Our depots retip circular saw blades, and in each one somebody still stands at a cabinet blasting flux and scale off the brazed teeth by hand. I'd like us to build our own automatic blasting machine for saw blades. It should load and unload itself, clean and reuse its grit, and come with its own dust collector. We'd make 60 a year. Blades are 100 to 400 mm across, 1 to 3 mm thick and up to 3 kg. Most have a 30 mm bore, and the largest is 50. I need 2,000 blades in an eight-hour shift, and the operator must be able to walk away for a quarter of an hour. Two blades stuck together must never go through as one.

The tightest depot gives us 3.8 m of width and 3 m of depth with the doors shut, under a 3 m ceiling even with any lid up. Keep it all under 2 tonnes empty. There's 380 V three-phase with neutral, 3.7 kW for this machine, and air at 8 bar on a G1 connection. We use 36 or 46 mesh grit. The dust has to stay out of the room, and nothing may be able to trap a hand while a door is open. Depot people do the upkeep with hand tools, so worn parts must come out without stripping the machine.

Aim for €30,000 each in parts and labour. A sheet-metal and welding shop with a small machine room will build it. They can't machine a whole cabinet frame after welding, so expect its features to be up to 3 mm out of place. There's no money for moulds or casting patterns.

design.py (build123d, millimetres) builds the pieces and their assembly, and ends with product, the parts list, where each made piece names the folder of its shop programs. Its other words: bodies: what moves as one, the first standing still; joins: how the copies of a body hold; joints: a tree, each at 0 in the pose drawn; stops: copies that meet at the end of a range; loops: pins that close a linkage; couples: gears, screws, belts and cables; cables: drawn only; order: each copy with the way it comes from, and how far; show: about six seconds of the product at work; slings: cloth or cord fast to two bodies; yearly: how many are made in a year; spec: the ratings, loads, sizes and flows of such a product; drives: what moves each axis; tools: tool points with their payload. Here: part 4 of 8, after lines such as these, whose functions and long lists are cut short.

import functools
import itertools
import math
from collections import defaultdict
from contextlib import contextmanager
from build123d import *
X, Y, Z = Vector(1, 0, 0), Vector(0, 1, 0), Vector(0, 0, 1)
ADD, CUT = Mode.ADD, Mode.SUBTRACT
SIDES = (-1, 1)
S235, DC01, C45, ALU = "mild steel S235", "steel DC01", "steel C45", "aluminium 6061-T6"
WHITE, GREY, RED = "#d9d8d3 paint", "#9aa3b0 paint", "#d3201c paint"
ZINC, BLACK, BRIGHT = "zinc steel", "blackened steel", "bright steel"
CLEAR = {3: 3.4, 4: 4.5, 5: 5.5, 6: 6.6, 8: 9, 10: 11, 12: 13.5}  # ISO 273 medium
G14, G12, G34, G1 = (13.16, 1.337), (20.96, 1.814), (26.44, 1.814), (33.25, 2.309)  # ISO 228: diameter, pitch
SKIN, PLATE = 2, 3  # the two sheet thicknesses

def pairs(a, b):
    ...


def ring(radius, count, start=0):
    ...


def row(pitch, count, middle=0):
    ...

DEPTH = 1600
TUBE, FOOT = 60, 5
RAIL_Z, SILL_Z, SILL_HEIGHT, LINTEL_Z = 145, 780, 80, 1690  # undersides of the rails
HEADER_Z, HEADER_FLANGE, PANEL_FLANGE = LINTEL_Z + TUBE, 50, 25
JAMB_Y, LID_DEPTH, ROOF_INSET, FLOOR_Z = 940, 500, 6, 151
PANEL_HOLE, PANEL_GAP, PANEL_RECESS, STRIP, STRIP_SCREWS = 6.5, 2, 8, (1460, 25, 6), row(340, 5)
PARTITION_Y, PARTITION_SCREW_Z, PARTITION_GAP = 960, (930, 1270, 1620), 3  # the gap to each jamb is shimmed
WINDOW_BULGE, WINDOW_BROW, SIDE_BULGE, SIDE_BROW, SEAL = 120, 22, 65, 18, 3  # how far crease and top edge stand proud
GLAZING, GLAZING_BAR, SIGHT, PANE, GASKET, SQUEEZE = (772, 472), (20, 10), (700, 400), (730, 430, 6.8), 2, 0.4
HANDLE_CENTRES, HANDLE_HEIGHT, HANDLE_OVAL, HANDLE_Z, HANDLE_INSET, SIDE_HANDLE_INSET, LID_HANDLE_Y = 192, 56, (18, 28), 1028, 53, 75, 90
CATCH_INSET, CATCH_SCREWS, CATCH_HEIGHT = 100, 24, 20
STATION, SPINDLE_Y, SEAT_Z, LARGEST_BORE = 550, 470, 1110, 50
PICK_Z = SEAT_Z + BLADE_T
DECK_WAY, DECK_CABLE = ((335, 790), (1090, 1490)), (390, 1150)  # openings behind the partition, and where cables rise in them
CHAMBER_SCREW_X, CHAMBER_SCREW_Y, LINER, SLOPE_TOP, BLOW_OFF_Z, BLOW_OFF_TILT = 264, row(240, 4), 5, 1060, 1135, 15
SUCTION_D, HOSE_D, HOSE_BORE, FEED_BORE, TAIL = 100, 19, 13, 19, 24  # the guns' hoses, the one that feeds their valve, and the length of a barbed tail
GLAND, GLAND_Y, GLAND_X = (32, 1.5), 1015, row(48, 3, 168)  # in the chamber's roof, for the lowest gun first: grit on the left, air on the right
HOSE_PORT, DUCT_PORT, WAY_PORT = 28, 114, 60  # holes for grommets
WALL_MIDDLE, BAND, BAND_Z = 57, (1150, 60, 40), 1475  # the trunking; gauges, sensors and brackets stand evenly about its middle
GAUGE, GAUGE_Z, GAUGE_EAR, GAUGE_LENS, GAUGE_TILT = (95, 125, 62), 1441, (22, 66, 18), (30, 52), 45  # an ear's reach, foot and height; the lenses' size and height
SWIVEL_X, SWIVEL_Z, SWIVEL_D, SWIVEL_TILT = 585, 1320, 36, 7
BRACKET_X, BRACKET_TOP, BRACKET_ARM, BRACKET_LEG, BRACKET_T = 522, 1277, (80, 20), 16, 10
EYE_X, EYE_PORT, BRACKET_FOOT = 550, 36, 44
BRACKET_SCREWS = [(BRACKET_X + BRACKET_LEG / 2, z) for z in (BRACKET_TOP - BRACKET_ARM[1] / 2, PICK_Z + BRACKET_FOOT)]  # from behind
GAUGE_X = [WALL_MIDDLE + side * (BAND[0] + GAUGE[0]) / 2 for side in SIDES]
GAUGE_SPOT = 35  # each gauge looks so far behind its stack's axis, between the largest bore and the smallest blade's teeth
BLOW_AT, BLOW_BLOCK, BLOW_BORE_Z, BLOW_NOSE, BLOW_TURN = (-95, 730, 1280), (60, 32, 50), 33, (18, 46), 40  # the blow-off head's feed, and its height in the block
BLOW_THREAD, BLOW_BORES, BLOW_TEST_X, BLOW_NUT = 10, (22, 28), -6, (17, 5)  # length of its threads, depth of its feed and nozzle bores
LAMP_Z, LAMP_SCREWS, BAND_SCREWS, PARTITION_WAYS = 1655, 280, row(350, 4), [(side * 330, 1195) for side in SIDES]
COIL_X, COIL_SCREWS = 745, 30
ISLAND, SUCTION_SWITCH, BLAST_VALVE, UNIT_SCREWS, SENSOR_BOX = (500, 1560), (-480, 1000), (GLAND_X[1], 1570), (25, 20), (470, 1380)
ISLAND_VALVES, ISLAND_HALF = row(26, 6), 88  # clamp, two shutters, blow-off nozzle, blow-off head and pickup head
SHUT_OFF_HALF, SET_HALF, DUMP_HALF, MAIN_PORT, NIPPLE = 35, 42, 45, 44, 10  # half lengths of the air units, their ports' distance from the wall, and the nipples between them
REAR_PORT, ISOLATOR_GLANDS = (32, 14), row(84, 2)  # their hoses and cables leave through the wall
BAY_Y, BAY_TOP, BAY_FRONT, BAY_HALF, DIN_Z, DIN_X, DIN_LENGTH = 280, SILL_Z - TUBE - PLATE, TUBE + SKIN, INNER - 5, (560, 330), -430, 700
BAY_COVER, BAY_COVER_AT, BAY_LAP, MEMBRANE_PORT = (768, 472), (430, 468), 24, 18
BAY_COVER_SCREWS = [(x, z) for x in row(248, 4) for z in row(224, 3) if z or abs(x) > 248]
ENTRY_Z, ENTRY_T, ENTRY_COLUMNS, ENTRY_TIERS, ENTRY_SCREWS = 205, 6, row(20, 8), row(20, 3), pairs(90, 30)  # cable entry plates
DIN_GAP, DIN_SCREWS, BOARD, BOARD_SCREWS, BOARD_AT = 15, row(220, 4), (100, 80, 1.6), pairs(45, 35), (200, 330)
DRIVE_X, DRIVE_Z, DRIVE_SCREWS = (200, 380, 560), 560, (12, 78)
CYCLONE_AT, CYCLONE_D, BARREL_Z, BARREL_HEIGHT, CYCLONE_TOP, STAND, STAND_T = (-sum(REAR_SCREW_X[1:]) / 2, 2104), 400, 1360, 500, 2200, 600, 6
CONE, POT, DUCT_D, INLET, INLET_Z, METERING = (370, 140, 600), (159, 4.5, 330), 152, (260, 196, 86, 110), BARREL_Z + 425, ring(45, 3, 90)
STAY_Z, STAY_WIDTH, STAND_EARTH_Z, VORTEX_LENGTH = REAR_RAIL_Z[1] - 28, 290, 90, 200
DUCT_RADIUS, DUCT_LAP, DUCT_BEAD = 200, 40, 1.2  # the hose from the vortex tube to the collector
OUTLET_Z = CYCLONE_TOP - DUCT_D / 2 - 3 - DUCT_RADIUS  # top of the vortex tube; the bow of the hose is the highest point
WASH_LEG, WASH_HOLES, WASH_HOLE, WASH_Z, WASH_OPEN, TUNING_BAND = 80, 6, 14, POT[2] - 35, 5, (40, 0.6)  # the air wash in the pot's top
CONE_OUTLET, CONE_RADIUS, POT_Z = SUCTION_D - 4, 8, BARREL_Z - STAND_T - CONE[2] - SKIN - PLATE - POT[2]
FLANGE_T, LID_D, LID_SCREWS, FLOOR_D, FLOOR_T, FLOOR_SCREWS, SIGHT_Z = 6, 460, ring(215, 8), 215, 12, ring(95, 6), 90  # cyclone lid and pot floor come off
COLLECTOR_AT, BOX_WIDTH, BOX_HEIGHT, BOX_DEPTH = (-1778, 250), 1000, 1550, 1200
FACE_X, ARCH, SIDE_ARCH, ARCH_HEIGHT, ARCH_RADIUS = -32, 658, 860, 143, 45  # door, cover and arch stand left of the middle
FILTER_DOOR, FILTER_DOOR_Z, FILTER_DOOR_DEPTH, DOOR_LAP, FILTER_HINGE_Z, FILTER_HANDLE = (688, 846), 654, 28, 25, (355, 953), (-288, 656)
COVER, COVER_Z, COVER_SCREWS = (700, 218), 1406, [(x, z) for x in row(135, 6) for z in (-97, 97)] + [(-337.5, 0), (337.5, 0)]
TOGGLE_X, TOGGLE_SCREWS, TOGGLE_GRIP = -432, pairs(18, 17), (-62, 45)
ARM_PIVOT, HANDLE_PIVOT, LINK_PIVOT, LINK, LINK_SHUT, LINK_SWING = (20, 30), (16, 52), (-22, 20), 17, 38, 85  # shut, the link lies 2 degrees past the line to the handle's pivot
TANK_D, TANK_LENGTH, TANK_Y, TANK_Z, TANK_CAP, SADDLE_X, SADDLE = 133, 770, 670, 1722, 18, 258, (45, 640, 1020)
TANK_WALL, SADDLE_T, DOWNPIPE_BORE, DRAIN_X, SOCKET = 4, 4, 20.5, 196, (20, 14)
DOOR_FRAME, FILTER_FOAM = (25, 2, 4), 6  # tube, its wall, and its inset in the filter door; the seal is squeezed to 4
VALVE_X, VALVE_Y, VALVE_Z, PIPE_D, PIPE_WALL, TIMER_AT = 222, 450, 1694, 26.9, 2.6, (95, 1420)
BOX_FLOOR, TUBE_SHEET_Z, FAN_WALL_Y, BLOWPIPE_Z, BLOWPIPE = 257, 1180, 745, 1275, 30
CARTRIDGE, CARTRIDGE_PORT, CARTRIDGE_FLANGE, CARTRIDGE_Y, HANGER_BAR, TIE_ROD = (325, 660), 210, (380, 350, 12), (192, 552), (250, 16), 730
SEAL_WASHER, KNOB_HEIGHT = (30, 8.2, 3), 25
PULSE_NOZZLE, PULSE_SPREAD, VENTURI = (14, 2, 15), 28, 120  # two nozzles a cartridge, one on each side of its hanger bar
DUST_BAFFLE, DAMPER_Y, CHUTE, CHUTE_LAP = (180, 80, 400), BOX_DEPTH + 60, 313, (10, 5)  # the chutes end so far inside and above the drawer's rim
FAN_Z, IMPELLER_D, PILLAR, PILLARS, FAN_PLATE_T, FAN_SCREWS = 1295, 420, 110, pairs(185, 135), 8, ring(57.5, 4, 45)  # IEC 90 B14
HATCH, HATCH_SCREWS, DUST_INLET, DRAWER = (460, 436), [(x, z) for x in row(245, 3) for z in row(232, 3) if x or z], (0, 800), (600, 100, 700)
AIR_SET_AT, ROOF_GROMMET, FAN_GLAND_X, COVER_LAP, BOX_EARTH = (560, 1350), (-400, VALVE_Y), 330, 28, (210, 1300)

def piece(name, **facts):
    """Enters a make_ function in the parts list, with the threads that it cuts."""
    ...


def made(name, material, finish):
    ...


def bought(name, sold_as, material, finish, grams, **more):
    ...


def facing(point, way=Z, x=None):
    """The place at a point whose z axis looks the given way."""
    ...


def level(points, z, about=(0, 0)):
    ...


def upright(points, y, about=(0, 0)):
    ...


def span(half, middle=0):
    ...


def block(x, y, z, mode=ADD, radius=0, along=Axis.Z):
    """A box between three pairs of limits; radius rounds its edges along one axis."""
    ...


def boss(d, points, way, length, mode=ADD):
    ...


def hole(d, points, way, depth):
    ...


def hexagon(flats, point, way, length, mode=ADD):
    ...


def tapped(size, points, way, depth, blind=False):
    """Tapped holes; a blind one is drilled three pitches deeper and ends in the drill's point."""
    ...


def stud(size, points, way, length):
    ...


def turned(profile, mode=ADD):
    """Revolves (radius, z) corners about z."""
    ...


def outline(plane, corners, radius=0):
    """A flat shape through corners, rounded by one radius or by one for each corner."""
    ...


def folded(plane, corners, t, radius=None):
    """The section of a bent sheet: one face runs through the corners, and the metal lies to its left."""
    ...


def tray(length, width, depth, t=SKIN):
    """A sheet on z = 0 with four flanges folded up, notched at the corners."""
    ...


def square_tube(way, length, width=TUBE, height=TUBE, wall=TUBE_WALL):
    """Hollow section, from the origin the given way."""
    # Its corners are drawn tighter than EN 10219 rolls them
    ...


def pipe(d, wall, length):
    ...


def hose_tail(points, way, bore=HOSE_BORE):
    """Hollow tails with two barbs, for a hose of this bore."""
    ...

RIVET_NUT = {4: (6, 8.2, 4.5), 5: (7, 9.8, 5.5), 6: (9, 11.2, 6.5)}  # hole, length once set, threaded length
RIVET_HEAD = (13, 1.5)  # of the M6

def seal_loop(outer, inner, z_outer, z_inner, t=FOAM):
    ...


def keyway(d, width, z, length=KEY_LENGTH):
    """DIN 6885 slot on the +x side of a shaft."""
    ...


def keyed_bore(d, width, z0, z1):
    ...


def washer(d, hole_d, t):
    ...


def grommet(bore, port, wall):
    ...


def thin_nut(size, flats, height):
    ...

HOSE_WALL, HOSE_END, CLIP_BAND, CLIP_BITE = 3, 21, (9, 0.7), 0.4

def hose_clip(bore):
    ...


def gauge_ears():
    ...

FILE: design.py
@bought("Trunking", "cable trunking 60 x 40, 1150 long, with fixing inserts and knock-outs", "PVC", "#5c636b plastic", 770)
def make_trunking():
    length, width, depth = BAND
    with BuildPart() as part:
        block(span(length / 2), span(width / 2), (0, depth))
        block(span(length / 2), span(width / 2 - 2), (11, depth - 2), CUT)
        tapped(5, [(x, 0, 0) for x in BAND_SCREWS], Z, 11)
        hole(HOSE_PORT + 8, [(0, 0, 0)], Z, 11)
        hole(12, [(0, width / 2, 22)], -Y, 2)  # to the lamp
    return part.part


@bought("Lamp", "sealed LED machine lamp 24 V 12 W, 600 long", "PC", "white plastic", 420)
def make_lamp():
    with BuildPart() as part:
        block(span(300), span(20), (0, 30), radius=9, along=Axis.X)
        tapped(5, [(side * LAMP_SCREWS, 0, 0) for side in SIDES], Z, 12)
    return part.part


EYE_THREAD = (18, 1)


@bought("Blade sensor nut", "sensor nut M18 x 1", "brass", "chrome", 8)
def make_blade_sensor_nut():
    return thin_nut(EYE_THREAD, 24, 4)


@bought("Blade sensor", "photoelectric sensor M18 in a locking ball mount, background suppression 700 mm, 24 V PNP", "brass", "chrome", 150, inside="black plastic")
def make_blade_sensor():
    r = SWIVEL_D / 2
    ball, aim = Vector(0, 0, r + 4), Z.rotate(Axis.X, SWIVEL_TILT)
    with BuildPart() as part:
        turned([(0, 0), (r + 1, 0), (r + 1, 12), (r - 1, 16), (0, 16)])
        with Locations(ball):
            Sphere(r)
        hole(20, [ball + aim * 2], aim, r)  # the lens lies deep in the ball, out of the dust
        stud(EYE_THREAD, [(0, 0, 0)], -Z, 30)
    return part.part


def gauge_lenses():
    """On the sloping face, turned to their spot on the stack."""
    # Both stand as set for the raw stack; the finished stack's swivel is locked 15 degrees further to the left
    spot = Vector(-STATION - GAUGE_X[0], PICK_Z - GAUGE_Z, PARTITION_Y - SPINDLE_Y - GAUGE_SPOT)
    lenses = [Vector(x, GAUGE_LENS[1], GAUGE[2] - 12) for x in row(56, 2)]
    return [facing(lens, (spot - lens).normalized()) for lens in lenses]


@bought("Stack gauge", "laser distance sensor 200 to 800 mm in a guard housing, on a locking swivel of 20 degrees each way, 24 V, 4-20 mA", "aluminium", "#26282b paint", 640, inside="stainless steel")
def make_stack_gauge():
    """Measures how far the stack has sunk after each pick, and so tells two blades from one."""
    (width, height, depth), (reach, foot, ear), slope = GAUGE, GAUGE_EAR, math.tan(math.radians(GAUGE_TILT))
    section = [(0, 0), (height, 0), (height, depth), (GAUGE_LENS[1] + 12 / slope, depth), (GAUGE_LENS[1] - 12 / slope, depth - 24), (0, depth - 24)]
    with BuildPart() as part:
        extrude(outline(Plane.YZ, section, [0, 0, 6, 0, 0, 3]), width / 2, both=True)
        block(span(width / 2 + reach), (foot, foot + ear), (0, 12), radius=4)
        with Locations(*gauge_lenses()):
            Cylinder(GAUGE_LENS[0] / 2, 28)
            Cylinder(GAUGE_LENS[0] / 2 - 3, 14, align=(Align.CENTER, Align.CENTER, Align.MIN), mode=CUT)
        tapped(5, level(gauge_ears(), 0), Z, 12)
    return part.part


@made("Sensor bracket", ALU, "#6b7480 paint")
def make_sensor_bracket():
    """Holds the sensor that keeps the top of the stack at the head's height; the left one is the right one turned over."""
    inner, outer, tip = (BRACKET_X + reach for reach in (0, BRACKET_LEG, BRACKET_ARM[0]))
    under, (low, high), toe = BRACKET_TOP - BRACKET_ARM[1], span(BRACKET_FOOT / 2, PICK_Z), EYE_X + BRACKET_FOOT / 2
    corners = [(inner, low), (toe, low), (toe, high), (outer, high), (outer, under), (tip, under), (tip, BRACKET_TOP), (inner, BRACKET_TOP)]
    with BuildPart() as part:
        extrude(outline(Plane.XY, corners, [4, 4, 4, 4, 4, 2, 2, 2]), BRACKET_T / 2, both=True)
        tapped(5, level(BRACKET_SCREWS, -BRACKET_T / 2), Z, BRACKET_T)
        tapped(EYE_THREAD, [(EYE_X, PICK_Z, -BRACKET_T / 2)], Z, BRACKET_T)
    return part.part


def blow_ports():
    """Mouth, way and drilled depth of the feed and of the nozzle's port."""
    return [(Vector(0, BLOW_BLOCK[1] / 2, 0), -Y, BLOW_BORES[0]), (Vector(-BLOW_BLOCK[0] / 2, 0, 0), X, BLOW_BORES[1])]


@piece("Blow-off head", folder="blow_off_head", material=ALU, finish="black anodised")
def make_blow_off_head():
    """Its jet sweeps grit and scale off the empty head and its magnets as they pass to the raw stack."""
    (width, depth, height), core = BLOW_BLOCK, round(G14[0] - G14[1], 1)
    with BuildPart() as part:
        block(span(width / 2), span(depth / 2), (-BLOW_BORE_Z, height - BLOW_BORE_Z), radius=3, along=Axis.Y)
        for mouth, way, drilled in blow_ports():
            tapped(G14, [mouth], way, BLOW_THREAD)
            hole(core, [mouth], way, drilled)
            with Locations(facing(mouth + way * drilled, way)):
                Cone(core / 2, 0, 0.3 * core, align=(Align.CENTER, Align.CENTER, Align.MIN), mode=CUT)
        tapped(5, [(BLOW_TEST_X, -depth / 2, 0)], Y, depth / 2)  # for a test gauge
    return part.part


@bought("Swivel nozzle", "air nozzle on a locking ball joint, G1/4, 3 mm jet", "aluminium", "black anodised", 45)
def make_swivel_nozzle():
    (d, length), ball = BLOW_NOSE, Vector(0, 0, 10)
    aim = Z.rotate(Axis.X, BLOW_TURN)
    with BuildPart() as part:
        turned([(0, 0), (17, 0), (17, 5), (13, 12), (0, 12)])
        with Locations(ball):
            Sphere(d / 2 + 0.5)
        boss(d, [ball], aim, length - 8)
        with Locations(facing(ball + aim * (length - 8), aim)):
            Cone(d / 2, d / 2 - 3, 8, align=(Align.CENTER, Align.CENTER, Align.MIN))
        stud(G14, [(0, 0, 0)], -Z, BLOW_THREAD - 2)
        hole(6, [(0, 0, 2 - BLOW_THREAD)], Z, BLOW_THREAD + ball.Z)
        hole(3, [ball], aim, length)
    return part.part


BLOW_PIPE, BLOW_PIPE_HEAD = PARTITION_Y + SKIN - BLOW_AT[1] - BLOW_BLOCK[1] / 2 + BLOW_THREAD, 20


@bought("Blow pipe", "threaded nozzle tube G1/4, bulkhead type, with an 8 mm push-in end, steel", "steel", BLACK, 160)
def make_blow_pipe():
    """Carries the blow-off head and feeds it."""
    with BuildPart() as part:
        hexagon(BLOW_NUT[0], (0, 0, 0), Z, BLOW_PIPE_HEAD)
        stud(G14, [(0, 0, 0)], -Z, BLOW_PIPE)
        Hole(4)
    return part.part


@bought("Valve island", "valve island, 6 pneumatic solenoid valves 5/2, G1/8, 24 V DC 3 W, one with a 2 bar reducer on the head's down stroke", "aluminium", "aluminium", 1650)
def make_valve_island():
    """Stands on z = 0; the coils look along +y."""
    with BuildPart() as part:
        block(span(ISLAND_HALF), span(28), (0, 24), radius=2)
        for x in ISLAND_VALVES:
            block(span(11, x), (-28, 10), (24, 56))
            block(span(10, x), (10, 34), (26, 54), radius=2, along=Axis.Y)
        tapped(5, level(pairs(*UNIT_SCREWS), 0), Z, 12)
    return part.part


def air_unit(half, ports=SIDES, rear=True):
    """Stands off z = 0, y up; the main ports look along x, and the others leave through the wall."""
    block(span(half), span(30), (0, 84), radius=6)
    tapped(5, level(pairs(*UNIT_SCREWS), 0), Z, 12)
    for side in ports:
        tapped(G1, [(side * half, 0, MAIN_PORT)], X * -side, 18)
    if rear:
        boss(REAR_PORT[0], [(0, 0, 0)], -Z, REAR_PORT[1])


def air_set(knob, bowl=0, **ports):
    air_unit(SET_HALF, **ports)
    if bowl:
        boss(bowl, [(0, -30, MAIN_PORT)], -Y, 1.8 * bowl)
    boss(0.7 * knob, [(0, 30, MAIN_PORT)], Y, knob)
    boss(44, [(0, 0, 84)], Z, 22)  # gauge


@bought("Shut-off valve", "lockable shut-off and venting valve 3/2, G1, 10 bar, with silencer", "aluminium", "aluminium", 750)
def make_shut_off_valve():
    with BuildPart() as part:
        air_unit(SHUT_OFF_HALF, rear=False)
        boss(48, [(0, 30, MAIN_PORT)], Y, 14)
        block(span(24), (44, 66), span(6, MAIN_PORT))  # knob
        hole(8, [(12, 56, MAIN_PORT - 6)], Z, 12)  # padlock
        boss(26, [(0, -30, MAIN_PORT)], -Y, 55)  # silencer
    return part.part


@bought("Filter regulator", "filter regulator G1 with gauge and pressure switch, 10 bar", "aluminium", "aluminium", 1300)
def make_filter_regulator():
    with BuildPart() as part:
        air_set(75, bowl=75)
    return part.part


@bought("Dump valve", "safety exhaust solenoid valve 3/2, G1, two monitored channels, soft start, vents at rest, 24 V DC 2 x 3 W", "aluminium", "aluminium", 1600)
def make_dump_valve():
    with BuildPart() as part:
        air_unit(DUMP_HALF)
        for x in row(40, 2):
            block(span(16, x), (30, 78), span(20, MAIN_PORT), radius=4, along=Axis.Y)  # coils
        boss(40, [(0, -30, MAIN_PORT)], -Y, 95)  # silencer
    return part.part


@bought("Blast regulator", "pressure regulator G1 with gauge, 2 to 8 bar, rear outlet barbed for hose 19 mm", "aluminium", "aluminium", 950)
def make_blast_regulator():
    with BuildPart() as part:
        air_set(75, ports=[1])
        hose_tail([(0, 0, -REAR_PORT[1])], -Z, FEED_BORE)
    return part.part


@bought("Double nipple", "swivel double nipple G1 with sealing rings, 16 bar, brass", "brass", "brass", 165)
def make_double_nipple():
    """Couples two air units, and takes the 520 N with which 6 bar pushes them apart."""
    with BuildPart() as part:
        hexagon(41, (0, 0, 0), Z, NIPPLE)
        stud(G1, [(0, 0, 0)], -Z, 15)
        stud(G1, [(0, 0, NIPPLE)], Z, 15)
        Hole(12.5)
    return part.part


@bought("Suction switch", "differential pressure switch 50 to 500 Pa, 24 V", "PA6", "light grey plastic", 160)
def make_suction_switch():
    with BuildPart() as part:
        block(span(34), span(30), (0, 14), radius=6)
        boss(58, [(0, 0, 14)], Z, 36)
        tapped(5, level(pairs(*UNIT_SCREWS), 0), Z, 12)
    return part.part


MAIN_SWITCH = "main switch 3 pole + N, 400 V 25 A, in an IP65 box, with padlockable handle"


@bought("Isolator", MAIN_SWITCH, "PC V0", "#f2b705 plastic", 420)
def make_isolator():
    with BuildPart() as part:
        block(span(45), span(65), (0, 80), radius=8)
        boss(REAR_PORT[0], [(0, y, 0) for y in ISOLATOR_GLANDS], -Z, REAR_PORT[1])
        hole(12.1, [(0, 0, 80)], -Z, 20)
        tapped(5, level(pairs(*UNIT_SCREWS), 0), Z, 12)
    return part.part


@bought("Isolator handle", MAIN_SWITCH, "PA6", "#d3201c plastic", 30)
def make_isolator_handle():
    with BuildPart() as part:
        turned([(0, 61), (6, 61), (6, 80.1), (28, 80.1), (28, 88), (0, 88)])
        block(span(6), span(28), (88, 108), radius=4)
        hole(8, [(-6, 14, 98)], X, 12)  # padlock
    return part.part


VALVE_INLET, VALVE_OUTLETS = (0, 0, 70), [(BLAST_VALVE[0] - x, -52, GLAND_Y - PARTITION_Y - SKIN) for x in GLAND_X]


@bought("Blast valve", "solenoid valve 2/2, G1, 24 V DC 8 W, closed at rest, with a barbed inlet for hose 19 mm and a manifold of three for hose 13 mm", "brass", "brass", 1900)
def make_blast_valve():
    """Its outlets look down on the glands of the guns' air hoses."""
    _, foot, line = VALVE_OUTLETS[0]
    with BuildPart() as part:
        block(span(45), span(28), (0, VALVE_INLET[2]), radius=5)
        block(span(20), (28, 75), (15, 55), radius=4, along=Axis.Y)  # coil
        block(span(62), (foot, -28), span(12, line), radius=3, along=Axis.X)  # manifold
        hose_tail([VALVE_INLET], Z, FEED_BORE)
        hose_tail(VALVE_OUTLETS, -Y)
        tapped(5, level(pairs(*UNIT_SCREWS), 0), Z, 12)
    return part.part


def bulkhead_fitting(size, flats, bore):
    with BuildPart() as part:
        hexagon(flats, (0, 0, 0), Z, 8)
        boss(flats - 4, [(0, 0, 8)], Z, 22)
        stud(size, [(0, 0, 0)], -Z, 16)
        Hole(bore / 2)
    return part.part


@bought("Air inlet", "hose union G1, brass", "brass", "brass", 220)
def make_air_inlet():
    return bulkhead_fitting(G1, 41, 26)


@bought("Hose gland", "gland M32 x 1.5, brass, with sealing ring, grips 15 to 21 mm", "brass", "brass", 85)
def make_hose_gland():
    """Holds a gun's hose fast in the chamber's roof, and seals round it."""
    return bulkhead_fitting(GLAND, 36, HOSE_D + 0.2)


@bought("Mains gland", "cable gland M32 x 1.5, for 13 to 18 mm", "PA6", "black plastic", 35)
def make_mains_gland():
    return bulkhead_fitting(GLAND, 38, 16)


@bought("Mains gland nut", "gland nut M32 x 1.5", "PA6", "black plastic", 8)
def make_mains_gland_nut():
    return thin_nut(GLAND, 41, 7)


@bought("Hose outlet", "wall outlet block for 8 mm air hose, G1/4", "brass", "brass", 150)
def make_hose_outlet():
    with BuildPart() as part:
        block(span(24), span(12), (0, 6), radius=3)
        block(span(8), span(12), (6, 52))
        hole(CLEAR[4], [(x, 0, 0) for x in row(COIL_SCREWS, 2)], Z, 6)
    return part.part


@bought("Blow gun", "air blow gun G1/4", "PA6", "black plastic", 110)
def make_blow_gun():
    with BuildPart() as part:
        boss(20, [(0, 0, 0)], -Z, 100)
        boss(6, [(0, 0, -100)], -Z, 60)
        block((-22, -8), span(5), (-92, -25), radius=3, along=Axis.Y)
    return part.part


# ---------------------------------------------------------------- Control bay; z looks out of its wall

def drive_screws():
    return [(x + u, DRIVE_Z + v) for x in DRIVE_X for u, v in pairs(*DRIVE_SCREWS)]


def din_screws():
    return [(DIN_X + x, z) for x in DIN_SCREWS for z in DIN_Z]


def entries():
    return [(side * DECK_CABLE[0], ENTRY_Z) for side in SIDES]


def bay_covers():
    return [(side * BAY_COVER_AT[0], BAY_COVER_AT[1]) for side in SIDES]


@made("Control bay", S235, WHITE)
def make_control_bay():
    """Back and roof of a box that is seam-welded to its ends, its front and the floor pan."""
    with BuildPart() as part:
        extrude(folded(Plane.YZ, [(PLATE, FLOOR_Z + SKIN), (PLATE, BAY_TOP), (BAY_FRONT - BAY_Y, BAY_TOP)], PLATE), BAY_HALF, both=True)
        for x, z in entries():
            block(span(82, x), (0, PLATE), span(32, z), CUT, radius=5, along=Axis.Y)
            tapped(4, upright(ENTRY_SCREWS, PLATE, (x, z)), -Y, PLATE)
        hole(RIVET_NUT[5][0], upright(din_screws(), 0), Y, PLATE)
        hole(RIVET_NUT[4][0], upright(drive_screws(), 0), Y, PLATE)
        tapped(4, upright(BOARD_SCREWS, 0, BOARD_AT), Y, PLATE)
    return part.part


@made("Bay end", S235, WHITE)
def make_bay_end():
    front, foot = BAY_FRONT + PLATE, FLOOR_Z + SKIN
    with BuildPart() as part:
        extrude(outline(Plane.YZ, [(front, foot), (BAY_Y, foot), (BAY_Y, BAY_TOP - PLATE), (front, BAY_TOP - PLATE)], [0, 0, PLATE + 1, 0]), PLATE / 2, both=True)
    return part.part


SWITCH_PORTS = [(side * CATCH_INSET, RAIL_Z + TUBE + MEMBRANE_PORT / 2 + 3) for side in SIDES]


@made("Bay front", S235, WHITE)
def make_bay_front():
    with BuildPart() as part:
        block(span(BAY_HALF), (0, PLATE), (FLOOR_Z + 2 * SKIN + 1, BAY_TOP - PLATE))
        for x, z in bay_covers():
            block(span(BAY_COVER[0] / 2 - BAY_LAP, x), (0, PLATE), span(BAY_COVER[1] / 2 - BAY_LAP, z), CUT, radius=10, along=Axis.Y)
            tapped(5, upright(BAY_COVER_SCREWS, 0, (x, z)), Y, PLATE)
        hole(MEMBRANE_PORT, upright(SWITCH_PORTS, 0), Y, PLATE)
    return part.part


def bay_plate(t, window):
    with BuildPart() as part:
        block(span(BAY_COVER[0] / 2), span(BAY_COVER[1] / 2), (0, t), radius=5)
        hole(PANEL_HOLE, level(BAY_COVER_SCREWS, 0), Z, t)
        if window:
            block(span(BAY_COVER[0] / 2 - BAY_LAP), span(BAY_COVER[1] / 2 - BAY_LAP), (0, t), CUT, radius=10)
    return part.part


@made("Bay cover", DC01, WHITE)
def make_bay_cover():
    return bay_plate(SKIN, False)


@made("Bay gasket", "rubber EPDM", "black rubber")
def make_bay_gasket():
    return bay_plate(GASKET, True)


@bought("Cable entry", "cable entry plate IP65, 24 membranes for 3 to 14 mm, with gasket", "PA6", "dark grey plastic", 90)
def make_cable_entry():
    # The membranes, which grip each cable and shut the spare holes, are left out
    with BuildPart() as part:
        block(span(98), span(42), (0, ENTRY_T), radius=6)
        hole(14.5, [(x, y, 0) for x in ENTRY_COLUMNS for y in ENTRY_TIERS], Z, ENTRY_T)
        hole(CLEAR[4], level(ENTRY_SCREWS, 0), Z, ENTRY_T)
    return part.part


@bought("DIN rail", "top-hat rail 35 x 7.5, 700 long, EN 60715", "steel", ZINC, 230)
def make_din_rail():
    upper = [(13.5, 0), (13.5, 6.5), (17.5, 6.5), (17.5, 7.5), (12.5, 7.5), (12.5, 1)]
    with BuildPart() as part:
        extrude(outline(Plane.YZ, upper + [(-y, z) for y, z in upper[::-1]]), DIN_LENGTH / 2, both=True)
        hole(CLEAR[5], [(x, 0, 0) for x in DIN_SCREWS], Z, 1)
    return part.part


def poles(width):
    count = max(3, round(width / 16))
    return row(width / count, count)


def din_unit(width, height, depth):
    """A housing that clips on the rail, with a row of terminals above and below its face."""
    with BuildPart() as part:
        block(span(width / 2), span(height / 2), (3, 0.7 * depth))
        block(span(width / 2), span(0.27 * height), (0.7 * depth, depth))
        block(span(width / 2), span(17.55), (6.45, 7.5), CUT)
        block(span(width / 2), span(16.9), (3, 6.45), CUT)
        hole(5, [(x, side * 0.39 * height, 0.7 * depth) for x in poles(width) for side in SIDES], -Z, 6)
    return part.part


@bought("Fan breaker", "motor circuit breaker 3 pole 400 V, 4 to 6.3 A, with auxiliary contact", "PA6 V0", "light grey plastic", 290)
def make_fan_breaker():
    return din_unit(45, 90, 80)


@bought("Breaker", "circuit breaker 3 pole 400 V C10", "PA6 V0", "light grey plastic", 340)
def make_breaker():
    return din_unit(54, 85, 76)


@bought("Contactor", "contactor 3 pole 400 V 9 A, coil 24 V DC", "PA6 V0", "dark grey plastic", 380)
def make_contactor():
    return din_unit(45, 78, 95)


@bought("Lift reverser", "reversing motor starter 400 V 2.4 A with brake output, 24 V DC", "PA6 V0", "dark grey plastic", 240)
def make_lift_reverser():
    return din_unit(24, 100, 112)


@bought("Safety relay", "safety relay 24 V, two channels, 3 NO 6 A", "PA6 V0", "#f2b705 plastic", 200)
def make_safety_relay():
    return din_unit(24, 100, 115)


@bought("Power supply", "rail power supply 230 V to 24 V 240 W, 10 A", "aluminium", "aluminium", 1000)
def make_power_supply():
    return din_unit(63, 125, 115)


@bought("Circuit protector", "electronic fuse 24 V, 4 channels, 2 to 4 A", "PA6 V0", "light grey plastic", 110)
def make_circuit_protector():
    return din_unit(24, 90, 98)


@bought("PLC", "PLC 24 V, 36 inputs, 2 analogue inputs 4-20 mA, 24 transistor outputs in groups, 2 pulse axes, RS-485", "ABS V0", "light grey plastic", 650)
def make_plc():
    return din_unit(175, 90, 86)


@bought("Terminals", "terminal row 400 V 24 A, 40 ways with earth clamps", "PA6 V0", "grey plastic", 520)
def make_terminals():
    return din_unit(320, 56, 48)


def drive_unit(width, depth):
    with BuildPart() as part:
        block(span(width / 2), span(DRIVE_SCREWS[1] + 8), (0, 3))
        block(span(width / 2), span(DRIVE_SCREWS[1] - 8), (3, depth), radius=3, along=Axis.Y)
        block(span(8), (-60, -5), (depth, depth + 14))  # keyed plugs
        block(span(8), (10, 45), (depth, depth + 14))
        hole(CLEAR[4], level(pairs(*DRIVE_SCREWS), 0), Z, 3)
    return part.part

@bought("Servo drive", "servo drive 230 V 400 W, 2.8 A, 8.4 A peak, safe torque off", "ABS V0", "black plastic", 900)
def make_servo_drive():
    return drive_unit(45, 150)


@bought("Inverter", "frequency inverter 400 V 0.4 kW, 1.5 A", "ABS V0", "dark grey plastic", 1100)
def make_inverter():
    return drive_unit(72, 135)


@bought("Stepper driver", "stepper driver 24 to 48 V, 4.2 A peak", "aluminium", "black paint", 280)
def make_stepper_driver():
    return drive_unit(36, 76)


@bought("Earth lug", "crimp ring lug M5 for 6 mm2, tinned copper", "copper", ZINC, 3)
def make_earth_lug():
    with BuildPart() as part:
        boss(12, [(0, 0, 0)], Z, 1)
        block((0, 12), span(3), (0, 1))
        boss(6, [(10, 0, 3)], X, 10)
        hole(5.3, [(0, 0, 0)], Z, 1)
    return part.part


@bought("Mains plug", "industrial plug 400 V 16 A, 3P + N + E, IEC 60309", "PA6", "#d3201c plastic", 190)
def make_mains_plug():
    with BuildPart() as part:
        turned([(0, 0), (14, 0), (19, 24), (30, 40), (32, 92), (28, 92), (28, 130), (25, 130), (25, 95), (0, 95)])
        boss(5, level(ring(13, 5), 95), Z, 32)
    return part.part


@bought("Board post", "hexagon standoff M4 x 10, male and female, brass", "brass", "brass", 4)
def make_board_post():
    with BuildPart() as part:
        hexagon(7, (0, 0, 0), Z, 10)
        stud(4, [(0, 0, 0)], -Z, 6)
        tapped(4, [(0, 0, 10)], -Z, 7.5)
    return part.part


@made("Magnet board", "FR4", "green")
def make_magnet_board():
    """Switches the head's two pairs of magnets, and reverses them briefly to let the blade go."""
    with BuildPart() as part:
        block(span(BOARD[0] / 2), span(BOARD[1] / 2), (0, BOARD[2]))
        hole(4.3, level(BOARD_SCREWS, 0), Z, BOARD[2])
    return part.part


# ---------------------------------------------------------------- Reclaimer

@made("Stand leg", S235, WHITE)
def make_stand_leg():
    with BuildPart() as part:
        square_tube(Z, BARREL_Z - STAND_T - FOOT, wall=SKIN)
    return part.part


@made("Stand rail", S235, WHITE)
def make_stand_rail():
    with BuildPart() as part:
        square_tube(X, STAND - 2 * TUBE, wall=SKIN)
    return part.part


@made("Stand stay", S235, WHITE)
def make_stand_stay():
    """Ties the stand to the back of the cabinet."""
    reach = CYCLONE_AT[1] - STAND / 2 + TUBE / 2 - DEPTH - SKIN
    with BuildPart() as part:
        extrude(folded(Plane.YZ, [(0, 45), (0, 0), (reach, 0)], PLATE), STAY_WIDTH / 2, both=True)
        hole(PANEL_HOLE, upright(stay_screws(), 0, (-CYCLONE_AT[0], -STAY_Z)), Y, PLATE)
    return part.part


@made("Stand top", S235, WHITE)
def make_stand_top():
    with BuildPart() as part:
        block(span(STAND / 2), span(STAND / 2), (0, STAND_T), radius=4)
        Hole(CONE[0] / 2 - 2)
    return part.part


BARREL_SEAM, BARREL_WINDOW = 0.2, (207, 257)  # degrees
LINER_R = CYCLONE_D / 2 - PLATE - 0.1


def barrel(r, t):
    """A rolled sheet with the inlet's window."""
    wall = lambda angle, z0, z1: outline(Plane.XZ.rotated((0, 0, angle)), [(r - t, z0), (r, z0), (r, z1), (r - t, z1)])
    with BuildPart() as part:
        revolve(wall(BARREL_SEAM / 2, 0, BARREL_HEIGHT), Axis.Z, 360 - BARREL_SEAM)
        revolve(wall(BARREL_WINDOW[0], *span(INLET[3] / 2, INLET_Z - BARREL_Z)), Axis.Z, BARREL_WINDOW[1] - BARREL_WINDOW[0], mode=CUT)
    return part.part


@made("Cyclone barrel", S235, WHITE)
def make_cyclone_barrel():
    return barrel(CYCLONE_D / 2, PLATE)


@made("Barrel liner", "rubber NR", "black rubber")
def make_barrel_liner():
    return barrel(LINER_R, LINER)


def flange(d, bore, t, screws_at, threaded=False):
    with BuildPart() as part:
        pipe(d, (d - bore) / 2, t)
        if threaded:
            tapped(6, level(screws_at, 0), Z, t)
        else:
            hole(CLEAR[6], level(screws_at, 0), Z, t)
    return part.part


@made("Barrel flange", S235, WHITE)
def make_barrel_flange():
    return flange(LID_D, CYCLONE_D - 2 * PLATE, FLANGE_T, LID_SCREWS, threaded=True)


@made("Barrel gasket", "rubber EPDM", "black rubber")
def make_barrel_gasket():
    return flange(LID_D, CYCLONE_D, GASKET, LID_SCREWS)


@made("Cyclone lid", S235, WHITE)
def make_cyclone_lid():
    return flange(LID_D, DUCT_D + 0.2, PLATE, LID_SCREWS)


@made("Vortex tube", S235, WHITE)
def make_vortex_tube():
    """Ends just under the inlet, so that the dust that the air wash lifts leaves with the air."""
    return washer(DUCT_D, DUCT_D - 2 * PLATE, VORTEX_LENGTH)


def along_path(corners, radius, outside, inside):
    """A tube through the corners, bent to the radius."""
    with BuildLine() as path:
        FilletPolyline(*corners, radius=radius)
    with BuildSketch(Plane(corners[0], z_dir=Vector(corners[1]) - Vector(corners[0]))) as section:
        Circle(outside / 2)
        Circle(inside / 2, mode=CUT)
    sweep(section.sketch, path.line)


def dust_hose_corners():
    """From the vortex tube down behind the cabinet, along the floor, and up behind the collector to its damper."""
    (x, y), floor, bow = CYCLONE_AT, DUCT_D / 2 + HOSE_WALL, OUTLET_Z + DUCT_RADIUS
    drop, inlet_x, inlet_y = x - 2 * DUCT_RADIUS - 10, COLLECTOR_AT[0] + DUST_INLET[0], COLLECTOR_AT[1] + DAMPER_Y + DAMPER_LENGTH
    return [(x, y, OUTLET_Z - DUCT_LAP), (x, y, bow), (drop, y, bow), (drop, y, floor), (inlet_x, y, floor), (inlet_x, y, DUST_INLET[1]), (inlet_x, inlet_y - DUCT_LAP, DUST_INLET[1])]


@bought("Dust hose", "antistatic wire-reinforced suction hose 152, bend radius 150, 4.3 m", "rubber NR", "grey rubber", 5600)
def make_dust_hose():
    # Its wire helix is left out
    with BuildPart() as part:
        along_path(dust_hose_corners(), DUCT_RADIUS, DUCT_D + 2 * HOSE_WALL, DUCT_D)
    return part.part


@bought("Dust hose clip", "worm-drive hose clip 140 to 160, band 9, DIN 3017", "stainless steel 304", "stainless steel", 28)
def make_dust_hose_clip():
    return hose_clip(DUCT_D)


def cone_profile(hole_radius):
    """The inside of the cone, from its floor out over the flange."""
    top, bottom, height = CONE
    return [(hole_radius, 0), (bottom / 2, 0), (top / 2, height), (CYCLONE_D / 2 + 5, height)]


@made("Cyclone cone", DC01, WHITE)
def make_cyclone_cone():
    with BuildPart() as part:
        revolve(folded(Plane.XZ, cone_profile(CONE_OUTLET / 2)[::-1], SKIN, CONE_RADIUS), Axis.Z)
    return part.part


def on_barrel(y):
    return -math.sqrt((CYCLONE_D / 2) ** 2 - y ** 2), -y


@made("Inlet wall", S235, WHITE)
def make_inlet_wall():
    reach, outer, inner, height = INLET
    with BuildPart() as part:
        extrude(folded(Plane.XY, [on_barrel(inner - PLATE), (-reach, PLATE - inner), (-reach, -outer - PLATE), (on_barrel(outer)[0], -outer - PLATE)], PLATE), height / 2, both=True)
        hole(SUCTION_D - 14, [(-reach, -(outer + inner) / 2, 0)], X, PLATE)
    return part.part


@made("Inlet cheek", S235, WHITE)
def make_inlet_cheek():
    reach, outer, inner, _ = INLET
    with BuildPart() as part:
        block((-reach, on_barrel(outer)[0]), (-outer - PLATE, PLATE - inner), (0, PLATE))
        hole(CYCLONE_D, [(0, 0, 0)], Z, PLATE)
    return part.part


@made("Inlet spigot", S235, WHITE)
def make_inlet_spigot():
    return washer(SUCTION_D, SUCTION_D - 4, 50)


# Air wash: the cyclone's suction, 1.2 kPa, draws room air in at the pot's holes and up the wash leg, through all the grit that falls.
# As set, 29 m3/h rise at 1.1 m/s and carry what is under 120 um off to the collector; with the holes wide open, 3.5 m/s and 350 um.
@made("Wash leg", S235, WHITE)
def make_wash_leg():
    return washer(SUCTION_D, CONE_OUTLET, WASH_LEG)


@made("Grit pot", S235, WHITE)
def make_grit_pot():
    with BuildPart() as part:
        pipe(*POT)
        tapped(G12, [(0, POT[0] / 2, SIGHT_Z)], -Y, POT[1] + 1)
        for x, y in ring(1, WASH_HOLES):
            hole(WASH_HOLE, [(x * POT[0] / 2, y * POT[0] / 2, WASH_Z)], -Vector(x, y), POT[1] + 1)
    return part.part


@bought("Tuning band", "wide band clamp 155 to 165, band 40 x 0.6, stainless, with one screw", "stainless steel 304", "stainless steel", 125, flexible=True)
def make_tuning_band():
    """Slid over the pot's holes and clamped there, it sets the air wash."""
    width, t = TUNING_BAND
    with BuildPart() as part:
        pipe(POT[0] + 2 * t, t, width)
        boss(10, [(x, POT[0] / 2 + 4.5, 0) for x in row(22, 2)], Z, width)  # trunnions
        boss(6, [(-24, POT[0] / 2 + 5.5, width / 2)], X, 48)
        hexagon(10, (24, POT[0] / 2 + 5.5, width / 2), X, 5)
    return part.part


@bought("Level glass", "sight glass G1/2, brass, with seal", "brass", "brass", 35)
def make_level_glass():
    with BuildPart() as part:
        hexagon(27, (0, 0, 0), Z, 8)
        stud(G12, [(0, 0, 0)], -Z, 8)
        hole(15, [(0, 0, 8)], -Z, 3)
    return part.part


@made("Pot flange", S235, WHITE)
def make_pot_flange():
    return flange(FLOOR_D, POT[0] - 2 * POT[1], FLANGE_T, FLOOR_SCREWS, threaded=True)


@made("Pot gasket", "rubber EPDM", "black rubber")
def make_pot_gasket():
    return flange(FLOOR_D, POT[0], GASKET, FLOOR_SCREWS)


@made("Pot floor", S235, WHITE)
def make_pot_floor():
    with BuildPart() as part:
        boss(FLOOR_D, [(0, 0, 0)], Z, FLOOR_T)
        tapped(G12, level(METERING, 0), Z, FLOOR_T)
        hole(CLEAR[6], level(FLOOR_SCREWS, 0), Z, FLOOR_T)
    return part.part


METERING_TAIL = (0, -16, -50)


@bought("Metering valve", "grit metering valve G1/2 with air bleed, barbed for hose 13 mm, aluminium", "aluminium", "aluminium", 140)
def make_metering_valve():
    with BuildPart() as part:
        stud(G12, [(0, 0, 0)], Z, 11)
        hexagon(27, (0, 0, 0), -Z, 10)
        boss(32, [(0, 0, -10)], -Z, 55)
        boss(14, [METERING_TAIL], Y, 40)
        hose_tail([METERING_TAIL], -Y)
        hole(12, [(0, 0, 11)], -Z, 66)
        hole(HOSE_BORE - 4, [METERING_TAIL], Y, 40)
    return part.part


# ---------------------------------------------------------------- Dust collector

WALL_HEIGHT, BOX_INSIDE = BOX_HEIGHT - PLATE, BOX_WIDTH / 2 - SKIN


def box_wall(width, t, arch, middle=0):
    """An upright sheet with an arch between its two legs."""
    left, right = span(arch / 2, middle)
    corners = [(-width / 2, 0), (left, 0), (left, ARCH_HEIGHT), (right, ARCH_HEIGHT), (right, 0), (width / 2, 0), (width / 2, WALL_HEIGHT), (-width / 2, WALL_HEIGHT)]
    extrude(outline(Plane.XZ, [(x, max(z, PLATE)) for x, z in corners], [0, 0, ARCH_RADIUS, ARCH_RADIUS, 0, 0, 0, 0]), -t)


def toggle_screws():
    return [(TOGGLE_X + x, z + y) for z in FILTER_HINGE_Z for x, y in TOGGLE_SCREWS]


@made("Collector front", S235, WHITE)
def make_collector_front():
    with BuildPart() as part:
        box_wall(BOX_WIDTH, PLATE, ARCH, FACE_X)
        for (width, height), z, lap in ((FILTER_DOOR, FILTER_DOOR_Z, DOOR_LAP), (COVER, COVER_Z, COVER_LAP)):
            block(span(width / 2 - lap, FACE_X), (0, PLATE), span(height / 2 - lap, z), CUT, radius=10, along=Axis.Y)
        hole(RIVET_NUT[6][0], upright(COVER_SCREWS, 0, (FACE_X, COVER_Z)), Y, PLATE)
        hole(RIVET_NUT[5][0], upright(toggle_screws(), 0), Y, PLATE)
    return part.part


@made("Collector back", S235, WHITE)
def make_collector_back():
    with BuildPart() as part:
        box_wall(BOX_WIDTH, PLATE, ARCH, FACE_X)
        block(span(HATCH[0] / 2), (0, PLATE), span(HATCH[1] / 2, FAN_Z), CUT, radius=10, along=Axis.Y)
        hole(DUCT_D + 0.2, upright([DUST_INLET], 0), Y, PLATE)
        hole(GLAND[0] + 0.5, [(FAN_GLAND_X, 0, FAN_Z)], Y, PLATE)
        hole(RIVET_NUT[5][0], upright(HATCH_SCREWS, 0, (0, FAN_Z)), Y, PLATE)
    return part.part


def side_unit_screws():
    return [(y + u, z + v) for y, z in (TIMER_AT, AIR_SET_AT) for u, v in pairs(*UNIT_SCREWS)]


@made("Collector left", DC01, WHITE)
def make_collector_left():
    with BuildPart() as part:
        box_wall(BOX_DEPTH - 2 * PLATE, SKIN, SIDE_ARCH)
        hole(CLEAR[5], upright(side_unit_screws(), 0, (-BOX_DEPTH / 2, 0)), Y, SKIN)
    return part.part


@made("Collector right", DC01, WHITE)
def make_collector_right():
    with BuildPart() as part:
        box_wall(BOX_DEPTH - 2 * PLATE, SKIN, SIDE_ARCH)
    return part.part


def saddle_screws():
    return [(side * SADDLE_X, y) for side in SIDES for y in (SADDLE[1] - 26, SADDLE[2] + 26)]


@made("Collector roof", S235, WHITE)
def make_collector_roof():
    with BuildPart() as part:
        block(span(BOX_WIDTH / 2), (0, BOX_DEPTH), (0, PLATE))
        hole(PIPE_D + 0.2, [(side * VALVE_X, VALVE_Y, 0) for side in SIDES], Z, PLATE)
        hole(MEMBRANE_PORT, [(*ROOF_GROMMET, 0)], Z, PLATE)
        hole(RIVET_NUT[5][0], level(saddle_screws(), 0), Z, PLATE)
    return part.part


@bought("Membrane grommet", "membrane grommet 18, seals 4 to 12 mm, for 3 mm panel", "rubber NBR", "black rubber", 2)
def make_membrane_grommet():
    # Its membrane is left out
    return grommet(12.2, MEMBRANE_PORT, PLATE)


@made("Collector floor", DC01, WHITE)
def make_collector_floor():
    with BuildPart() as part:
        tray(2 * BOX_INSIDE, BOX_DEPTH - 2 * PLATE, PANEL_FLANGE)
    return part.part


@made("Collector foot", S235, WHITE)
def make_collector_foot():
    with BuildPart() as part:
        block(span(69), span(69), (0, PLATE), radius=3)
        hole(CLEAR[12], [(0, 0, 0)], Z, PLATE)  # floor anchor
    return part.part


@made("Fan wall", S235, WHITE)
def make_fan_wall():
    with BuildPart() as part:
        block(span(BOX_INSIDE), (0, PLATE), (BOX_FLOOR, WALL_HEIGHT))
        hole(190, [(0, 0, FAN_Z)], Y, PLATE)
        hole(DUCT_D - 2 * PLATE, upright([DUST_INLET], 0), Y, PLATE)
    return part.part


def cartridges():
    return [(side * VALVE_X, y) for y in CARTRIDGE_Y[::-1] for side in SIDES]


@made("Tube sheet", S235, WHITE)
def make_tube_sheet():
    with BuildPart() as part:
        block(span(BOX_INSIDE), (PLATE, FAN_WALL_Y), (0, PLATE))
        hole(CARTRIDGE_PORT, level(cartridges(), 0), Z, PLATE)
    return part.part


@made("Dust inlet", S235, WHITE)
def make_dust_inlet():
    return washer(DUCT_D, DUCT_D - 2 * PLATE, DAMPER_Y - FAN_WALL_Y - PLATE)


@made("Dust baffle", S235, WHITE)
def make_dust_baffle():
    """Breaks the inlet's jet before it meets the cartridges."""
    width, depth, height = DUST_BAFFLE
    with BuildPart() as part:
        extrude(folded(Plane.XY, [(width / 2, 0), (width / 2, -depth), (-width / 2, -depth), (-width / 2, 0)], PLATE), height / 2, both=True)
    return part.part


@made("Dust chute", DC01, WHITE)
def make_dust_chute():
    with BuildPart() as part:
        block((0, CHUTE), span((FAN_WALL_Y - PLATE) / 2), (0, SKIN))
    return part.part


DAMPER, DAMPER_LENGTH = "butterfly damper 150, weld-on, with lever, wing nut and hose bead", 150  # sets the air flow through the chamber


@bought("Damper case", DAMPER, "mild steel", WHITE, 1650)
def make_damper_case():
    """The dust hose is clipped behind the bead at its end."""
    r, end = DUCT_D / 2, DAMPER_LENGTH
    with BuildPart() as part:
        turned([(r - PLATE, 0), (r, 0), (r, end - 14), (r + DUCT_BEAD, end - 12), (r, end - 6), (r, end), (r - PLATE, end)])
        boss(30, [(r - 2, 0, DAMPER_LENGTH / 2)], X, 8)
        hole(8.1, [(-r, 0, DAMPER_LENGTH / 2)], X, 2 * r + 6)
    return part.part


@bought("Damper flap", DAMPER, "mild steel", ZINC, 320)
def make_damper_flap():
    r, middle = DUCT_D / 2, DAMPER_LENGTH / 2
    with BuildPart() as part:
        boss(2 * (r - PLATE - 1.5), [(0, -0.75, middle)], Y, 1.5)
        boss(8, [(-r, 0, middle)], X, 2 * r + 20)
        block((r + 6.1, r + 9), span(9), (middle - 55, middle + 9), radius=4, along=Axis.X)  # lever
        block((r + 9, r + 20), span(2), span(14, middle))  # wing nut
    return part.part


def nozzle_rows():
    return [y + side * PULSE_SPREAD for y in CARTRIDGE_Y for side in SIDES]


@made("Blowpipe", S235, WHITE)
def make_blowpipe():
    with BuildPart() as part:
        square_tube(Y, FAN_WALL_Y - PLATE, BLOWPIPE, BLOWPIPE, 2)
        hole(20, [(0, VALVE_Y - PLATE, BLOWPIPE / 2)], -Z, 2)
        hole(PULSE_NOZZLE[0] - 2 * PULSE_NOZZLE[1], [(0, y - PLATE, -BLOWPIPE / 2) for y in nozzle_rows()], Z, 2)
    return part.part


@made("Pulse nozzle", S235, WHITE)
def make_pulse_nozzle():
    """Two jets pass the hanger bar with 5 to spare, and fill the cartridge's venturi: their 70 N raise 6 kPa in its throat."""
    with BuildPart() as part:
        pipe(*PULSE_NOZZLE)
    return part.part


@made("Downpipe", S235, WHITE)
def make_downpipe():
    top = VALVE_Z - BLOWPIPE_Z - BLOWPIPE / 2
    with BuildPart() as part:
        boss(PIPE_D, [(0, 0, 0)], Z, top - 4)
        boss(23.8, [(0, 0, top - 4)], Z, 4)
        stud(G34, [(0, 0, top)], Z, 14)
        Hole(DOWNPIPE_BORE / 2)
    return part.part


@bought("Cartridge", "filter cartridge 325 x 660, pleated antistatic polyester, with venturi 120, square flange with gasket, for an M8 tie rod", "PET", "white plastic", 4450)
def make_cartridge():
    (d, length), (wide, deep, t) = CARTRIDGE, CARTRIDGE_FLANGE
    with BuildPart() as part:
        block(span(wide / 2), span(deep / 2), (-t, 0), radius=8)
        with BuildSketch(Plane.XY.offset(-t)):
            Polygon(*[p for pleat in zip(ring(d / 2 - 2, 36), ring(d / 2 - 22, 36, 5)) for p in pleat], align=None)
        extrude(amount=10 - length)
        boss(d, [(0, 0, -t - length)], Z, 10)
        turned([(0, 0), (CARTRIDGE_PORT / 2 - 0.5, 0), (CARTRIDGE_PORT / 2 - 2, 2.5), (0, 2.5)])  # spigot
        hole(CARTRIDGE_PORT - 10, [(0, 0, PLATE)], -Z, length)
        venturi = [(CARTRIDGE_PORT / 2 - 5, -t), (VENTURI / 2, -110), (VENTURI / 2, -150), (VENTURI / 2 + 15, -260)]
        turned(venturi + [(r + 2, z) for r, z in venturi[::-1]])
        block(span(CARTRIDGE_PORT / 2), span(8), (-t, PLATE - t))  # keeps the rod in the middle
        hole(8.5, [(0, 0, 0)], -Z, t + length)
    return part.part


@made("Hanger bar", S235, WHITE)
def make_hanger_bar():
    """Spans a cartridge's port on the clean side."""
    length, side = HANGER_BAR
    with BuildPart() as part:
        block(span(length / 2), span(side / 2), (0, side))
        tapped(8, [(0, 0, 0)], Z, side)
    return part.part


@bought("Tie rod", "threaded rod M8 x 730, DIN 976, one end pointed", "steel", ZINC, 230)
def make_tie_rod():
    with BuildPart() as part:
        stud(8, [(0, 0, 0)], -Z, TIE_ROD)
        chamfer(part.edges().group_by(Axis.Z)[-1], 2.5)
    return part.part


@bought("Seal washer", "sealing washer 8 x 30 x 3, steel with bonded rubber", "steel", ZINC, 9)
def make_seal_washer():
    return washer(*SEAL_WASHER)


@bought("Star knob", "star knob 40, M8 threaded through bush, DIN 6336", "PA6", "black plastic", 25)
def make_star_knob():
    with BuildPart() as part:
        boss(40, [(0, 0, KNOB_HEIGHT)], -Z, 12)
        hole(10, level(ring(21, 7), KNOB_HEIGHT), -Z, 12)
        boss(18, [(0, 0, 0)], Z, KNOB_HEIGHT)
        tapped(8, [(0, 0, 0)], Z, KNOB_HEIGHT)
    return part.part


@made("Drawer", DC01, WHITE)
def make_drawer():
    width, height, length = DRAWER
    with BuildPart() as part:
        extrude(folded(Plane.XZ, [(-width / 2, height), (-width / 2, 0), (width / 2, 0), (width / 2, height)], SKIN), length / 2, both=True)
    return part.part


@made("Drawer end", DC01, WHITE)
def make_drawer_end():
    width, height, _ = DRAWER
    with BuildPart() as part:
        block(span(width / 2), span(SKIN / 2), (0, height), radius=2 * SKIN, along=Axis.Y)
        block(span(55), span(SKIN / 2), (height - 45, height - 15), CUT, radius=14, along=Axis.Y)  # hand hole
    return part.part


@made("Fan pillar", S235, WHITE)
def make_fan_pillar():
    with BuildPart() as part:
        boss(25, [(0, 0, 0)], Z, PILLAR)
        tapped(8, [(0, 0, PILLAR)], -Z, 18, blind=True)
    return part.part


@made("Fan plate", S235, WHITE)
def make_fan_plate():
    with BuildPart() as part:
        block(span(205), span(160), (0, FAN_PLATE_T), radius=15)
        Hole(47.7)  # IEC 90 B14 spigot
        hole(CLEAR[8], level(PILLARS + FAN_SCREWS, 0), Z, FAN_PLATE_T)
    return part.part


FAN_MOTOR = "three-phase fan motor 400 V 2.2 kW 2870 rpm, frame 90, long shaft, face flange"


@bought("Fan motor", FAN_MOTOR, "aluminium", "#3f6fa8 paint", 12500)
def make_fan_motor():
    with BuildPart() as part:
        boss(140, [(0, 0, 0)], -Z, 25)
        boss(95, [(0, 0, 0)], Z, 3)
        with BuildSketch(Plane.XY.offset(-25)):
            Circle(75)
            with PolarLocations(79, 24):
                Rectangle(16, 3)
        extrude(amount=-170)
        boss(176, [(0, 0, -195)], -Z, 85)
        block((70, 135), span(48), (-140, -45), radius=6, along=Axis.X)  # terminal box
        hole(30.1, [(0, 0, 3)], -Z, 43)
        hole(80.4, [(0, 0, -39.9)], -Z, 140.2)
        tapped(8, level(FAN_SCREWS, 0), -Z, 16)
    return part.part


@bought("Fan rotor", FAN_MOTOR, "steel", BRIGHT, 4000)
def make_fan_rotor():
    with BuildPart() as part:
        turned([(0, -180), (40, -180), (40, -40), (15, -40), (15, 20), (12, 20), (12, 69), (0, 69)])
        extrude(keyway(24, 8, 45, 36), 8, mode=CUT)
        tapped(8, [(0, 0, 69)], -Z, 19)
    return part.part


@bought("Impeller", "narrow backward-curved fan impeller 420, 900 m3/h at 2.6 kPa, bore 24, keyway, balanced", "steel", ZINC, 6200)
def make_impeller():
    r, eye, back, shroud = IMPELLER_D / 2, 97, 50, 75
    with BuildPart() as part:
        turned([(0, 0), (24, 0), (24, back - 3), (r, back - 3), (r, back), (0, back)])
        turned([(r, shroud), (r, shroud + 2), (eye + 2, shroud + 2), (eye + 2, 95), (eye, 95), (eye, shroud)])
        with BuildSketch(Plane.XY.offset(back)):
            with PolarLocations(150, 8):
                Rectangle(140, 2, rotation=50)
        extrude(amount=shroud - back)
        keyed_bore(24, 8, 0, back)
    return part.part


@made("Fan hatch", DC01, WHITE)
def make_fan_hatch():
    with BuildPart() as part:
        with BuildSketch():
            RectangleRounded(HATCH[0] + 54, HATCH[1] + 54, 6)
            with GridLocations(145, 20, 3, 19):
                Rectangle(130, 8, mode=CUT)  # clean air leaves here
        extrude(amount=SKIN)
        hole(CLEAR[5], level(HATCH_SCREWS, 0), Z, SKIN)
    return part.part


def cover_plate(t, window):
    with BuildPart() as part:
        block(span(COVER[0] / 2), span(COVER[1] / 2), (0, t), radius=3)
        hole(RIVET_HEAD[0] + 0.5 if window else CLEAR[6], level(COVER_SCREWS, 0), Z, t)
        if window:
            block(span(COVER[0] / 2 - COVER_LAP), span(COVER[1] / 2 - COVER_LAP), (0, t), CUT, radius=10)
    return part.part


@made("Access cover", DC01, WHITE)
def make_access_cover():
    return cover_plate(SKIN, False)


@made("Cover gasket", "rubber EPDM", "black rubber")
def make_cover_gasket():
    return cover_plate(GASKET, True)


@made("Filter door", DC01, WHITE)
def make_filter_door():
    with BuildPart() as part:
        tray(*FILTER_DOOR, FILTER_DOOR_DEPTH)
        hole(CLEAR[8], [(FILTER_HANDLE[0] - FACE_X, FILTER_DOOR_Z - z, 0) for z in row(HANDLE_CENTRES, 2, FILTER_HANDLE[1])], Z, SKIN)
    return part.part


def door_tube(length):
    side, wall, _ = DOOR_FRAME
    with BuildPart() as part:
        square_tube(X, length, side, side, wall)
    return part.part


FRAME_OUTSIDE = [size - 2 * DOOR_FRAME[2] for size in FILTER_DOOR]


@made("Door upright", S235, WHITE)
def make_door_upright():
    """With the cross tubes, a closed frame inside the filter door, whose flat faces press the seal."""
    return door_tube(FRAME_OUTSIDE[1])


@made("Door cross tube", S235, WHITE)
def make_door_cross_tube():
    return door_tube(FRAME_OUTSIDE[0] - 2 * DOOR_FRAME[0])


@bought("Filter door seal", "self-adhesive soft foam strip 18 x 6, 3 m", "foam", "light grey foam", 35)
def make_filter_door_seal():
    width, height = (size / 2 - 2 for size in FRAME_OUTSIDE)
    return seal_loop(span(width), span(width - 18), span(height), span(height - 18), FILTER_FOAM)


BULLET, BULLET_AXIS = "weld-on bullet hinge 14 x 70, 60 kg a pair", (FACE_X + FILTER_DOOR[0] / 2 + 8, -12)


@bought("Bullet hinge pin", BULLET, "mild steel", WHITE, 50)
def make_bullet_hinge_pin():
    with BuildPart() as part:
        turned([(0, -35), (4, -35), (7, -31), (7, 0), (4, 0), (4, 24), (0, 24)])
        block((-4, 6), (0, -BULLET_AXIS[1]), (-30, -1))
    return part.part


@bought("Bullet hinge socket", BULLET, "mild steel", WHITE, 32)
def make_bullet_hinge_socket():
    with BuildPart() as part:
        turned([(4.1, 0), (7, 0), (7, 31), (4, 35), (0, 35), (0, 25), (4.1, 25)])
        block((-8, -5), span(3), (1, 30))
    return part.part


TOGGLE = "horizontal toggle clamp 2200 N, locks past centre, with rubber-tipped spindle"


KNEE = Vector(LINK_PIVOT) + (X * LINK).rotate(Axis.Z, LINK_SHUT)  # where the link meets the handle
TOGGLE_LAYERS, RIVET, TOGGLE_TIP = (3.9, 4.1, 7, 7.2, 10), 6, FACE_X - FILTER_DOOR[0] / 2 + 18 - TOGGLE_X  # across: arm and link, the handle's plates, the base's cheeks


def toggle_plates(corners, radii, inner, outer):
    """A plate on each side of the middle."""
    for y in (inner, -outer):
        extrude(outline(Plane.XZ.offset(-y), corners, radii), outer - inner, dir=Y)


def toggle_pins(d, points, half, mode=ADD):
    boss(d, [(x, -half, z) for x, z, *_ in points], Y, 2 * half, mode)


@bought("Toggle base", TOGGLE, "steel", ZINC, 110)
def make_toggle_base():
    """The knee's rivet lands on the cheeks' slope, just past centre."""
    *_, inner, outer = TOGGLE_LAYERS
    slope = X.rotate(Axis.Z, LINK_SHUT)
    seat = KNEE + slope.cross(Z) * RIVET / 2
    high, low = seat + slope * 14, seat - slope * 6
    with BuildPart() as part:
        block(span(28), span(24), (0, 3), radius=4)
        toggle_plates([(-28, 3), (28, 3), (28, high.Y), (high.X, high.Y), (low.X, low.Y), (-17, 27), (-28, 27)], [0, 0, 6, 4, 2, 3, 5], inner, outer)
        toggle_pins(RIVET, [ARM_PIVOT, LINK_PIVOT], outer)
        for side in SIDES:
            boss(9, [(x, side * outer, z) for x, z in (ARM_PIVOT, LINK_PIVOT)], Y * side, 1.5)
        hole(CLEAR[5], level(TOGGLE_SCREWS, 0), Z, 3)
    return part.part


@bought("Toggle link", TOGGLE, "steel", ZINC, 15)
def make_toggle_link():
    with BuildPart() as part:
        with BuildSketch(Plane.XZ):
            with Locations((KNEE + LINK_PIVOT) / 2):
                SlotCenterToCenter(LINK, 11, rotation=LINK_SHUT)
        extrude(amount=TOGGLE_LAYERS[0], both=True)
        toggle_pins(RIVET + 0.1, [LINK_PIVOT, KNEE], TOGGLE_LAYERS[0], CUT)
    return part.part


@bought("Toggle handle", TOGGLE, "steel", ZINC, 85)
def make_toggle_handle():
    """Two plates straddle arm and link, and close to a tang for the grip."""
    (_, inner, outer, _, cheek), (end, level_z), (x, z) = TOGGLE_LAYERS, TOGGLE_GRIP, HANDLE_PIVOT
    low, high, fork = level_z - 6, level_z + 8, end + 20
    with BuildPart() as part:
        toggle_plates([(fork, low), (KNEE.X - 14, low), (KNEE.X - 1, KNEE.Y - 9), (x + 9, z - 2), (x + 3, z + 7), (fork, high)], [0, 8, 4, 5, 5, 0], inner, outer)
        extrude(outline(Plane.XY.offset(low), [(end, -3), (fork, -outer), (fork + 2, -outer), (fork + 2, outer), (fork, outer), (end, 3)]), high - low)
        toggle_pins(RIVET, [HANDLE_PIVOT], outer)
        toggle_pins(RIVET, [KNEE], cheek)
    return part.part


@bought("Toggle grip", TOGGLE, "PVC", "#d3201c plastic", 25)
def make_toggle_grip():
    with BuildPart() as part:
        turned([(0, 0), (9, 0), (14, 5), (14, 10), (11, 14), (11, 108), (9, 111), (0, 111)])
    return part.part


@bought("Toggle arm", TOGGLE, "steel", ZINC, 85)
def make_toggle_arm():
    """Its spindle is set in the eye between two nuts."""
    (x, z), (top_x, top_z), foot = ARM_PIVOT, HANDLE_PIVOT, SEAL + FILTER_DOOR_DEPTH + 8
    low, high = foot + 6, foot + 19
    with BuildPart() as part:
        corners = [(x - 6, z - 6), (x + 7, z - 6), (x + 14, low), (TOGGLE_TIP, low), (TOGGLE_TIP, high), (top_x - 7, high)]
        extrude(outline(Plane.XZ, corners, [5, 5, 6, 0, 0, 5]), TOGGLE_LAYERS[0], both=True)
        boss(20, [(TOGGLE_TIP, 0, low)], Z, high - low)
        boss(8, [(TOGGLE_TIP, 0, foot)], Z, high - foot + 12)
        for nut in (low - 5, high):
            hexagon(13, (TOGGLE_TIP, 0, nut), Z, 5)
        toggle_pins(RIVET + 0.1, [ARM_PIVOT, HANDLE_PIVOT], TOGGLE_LAYERS[0], CUT)
    return part.part
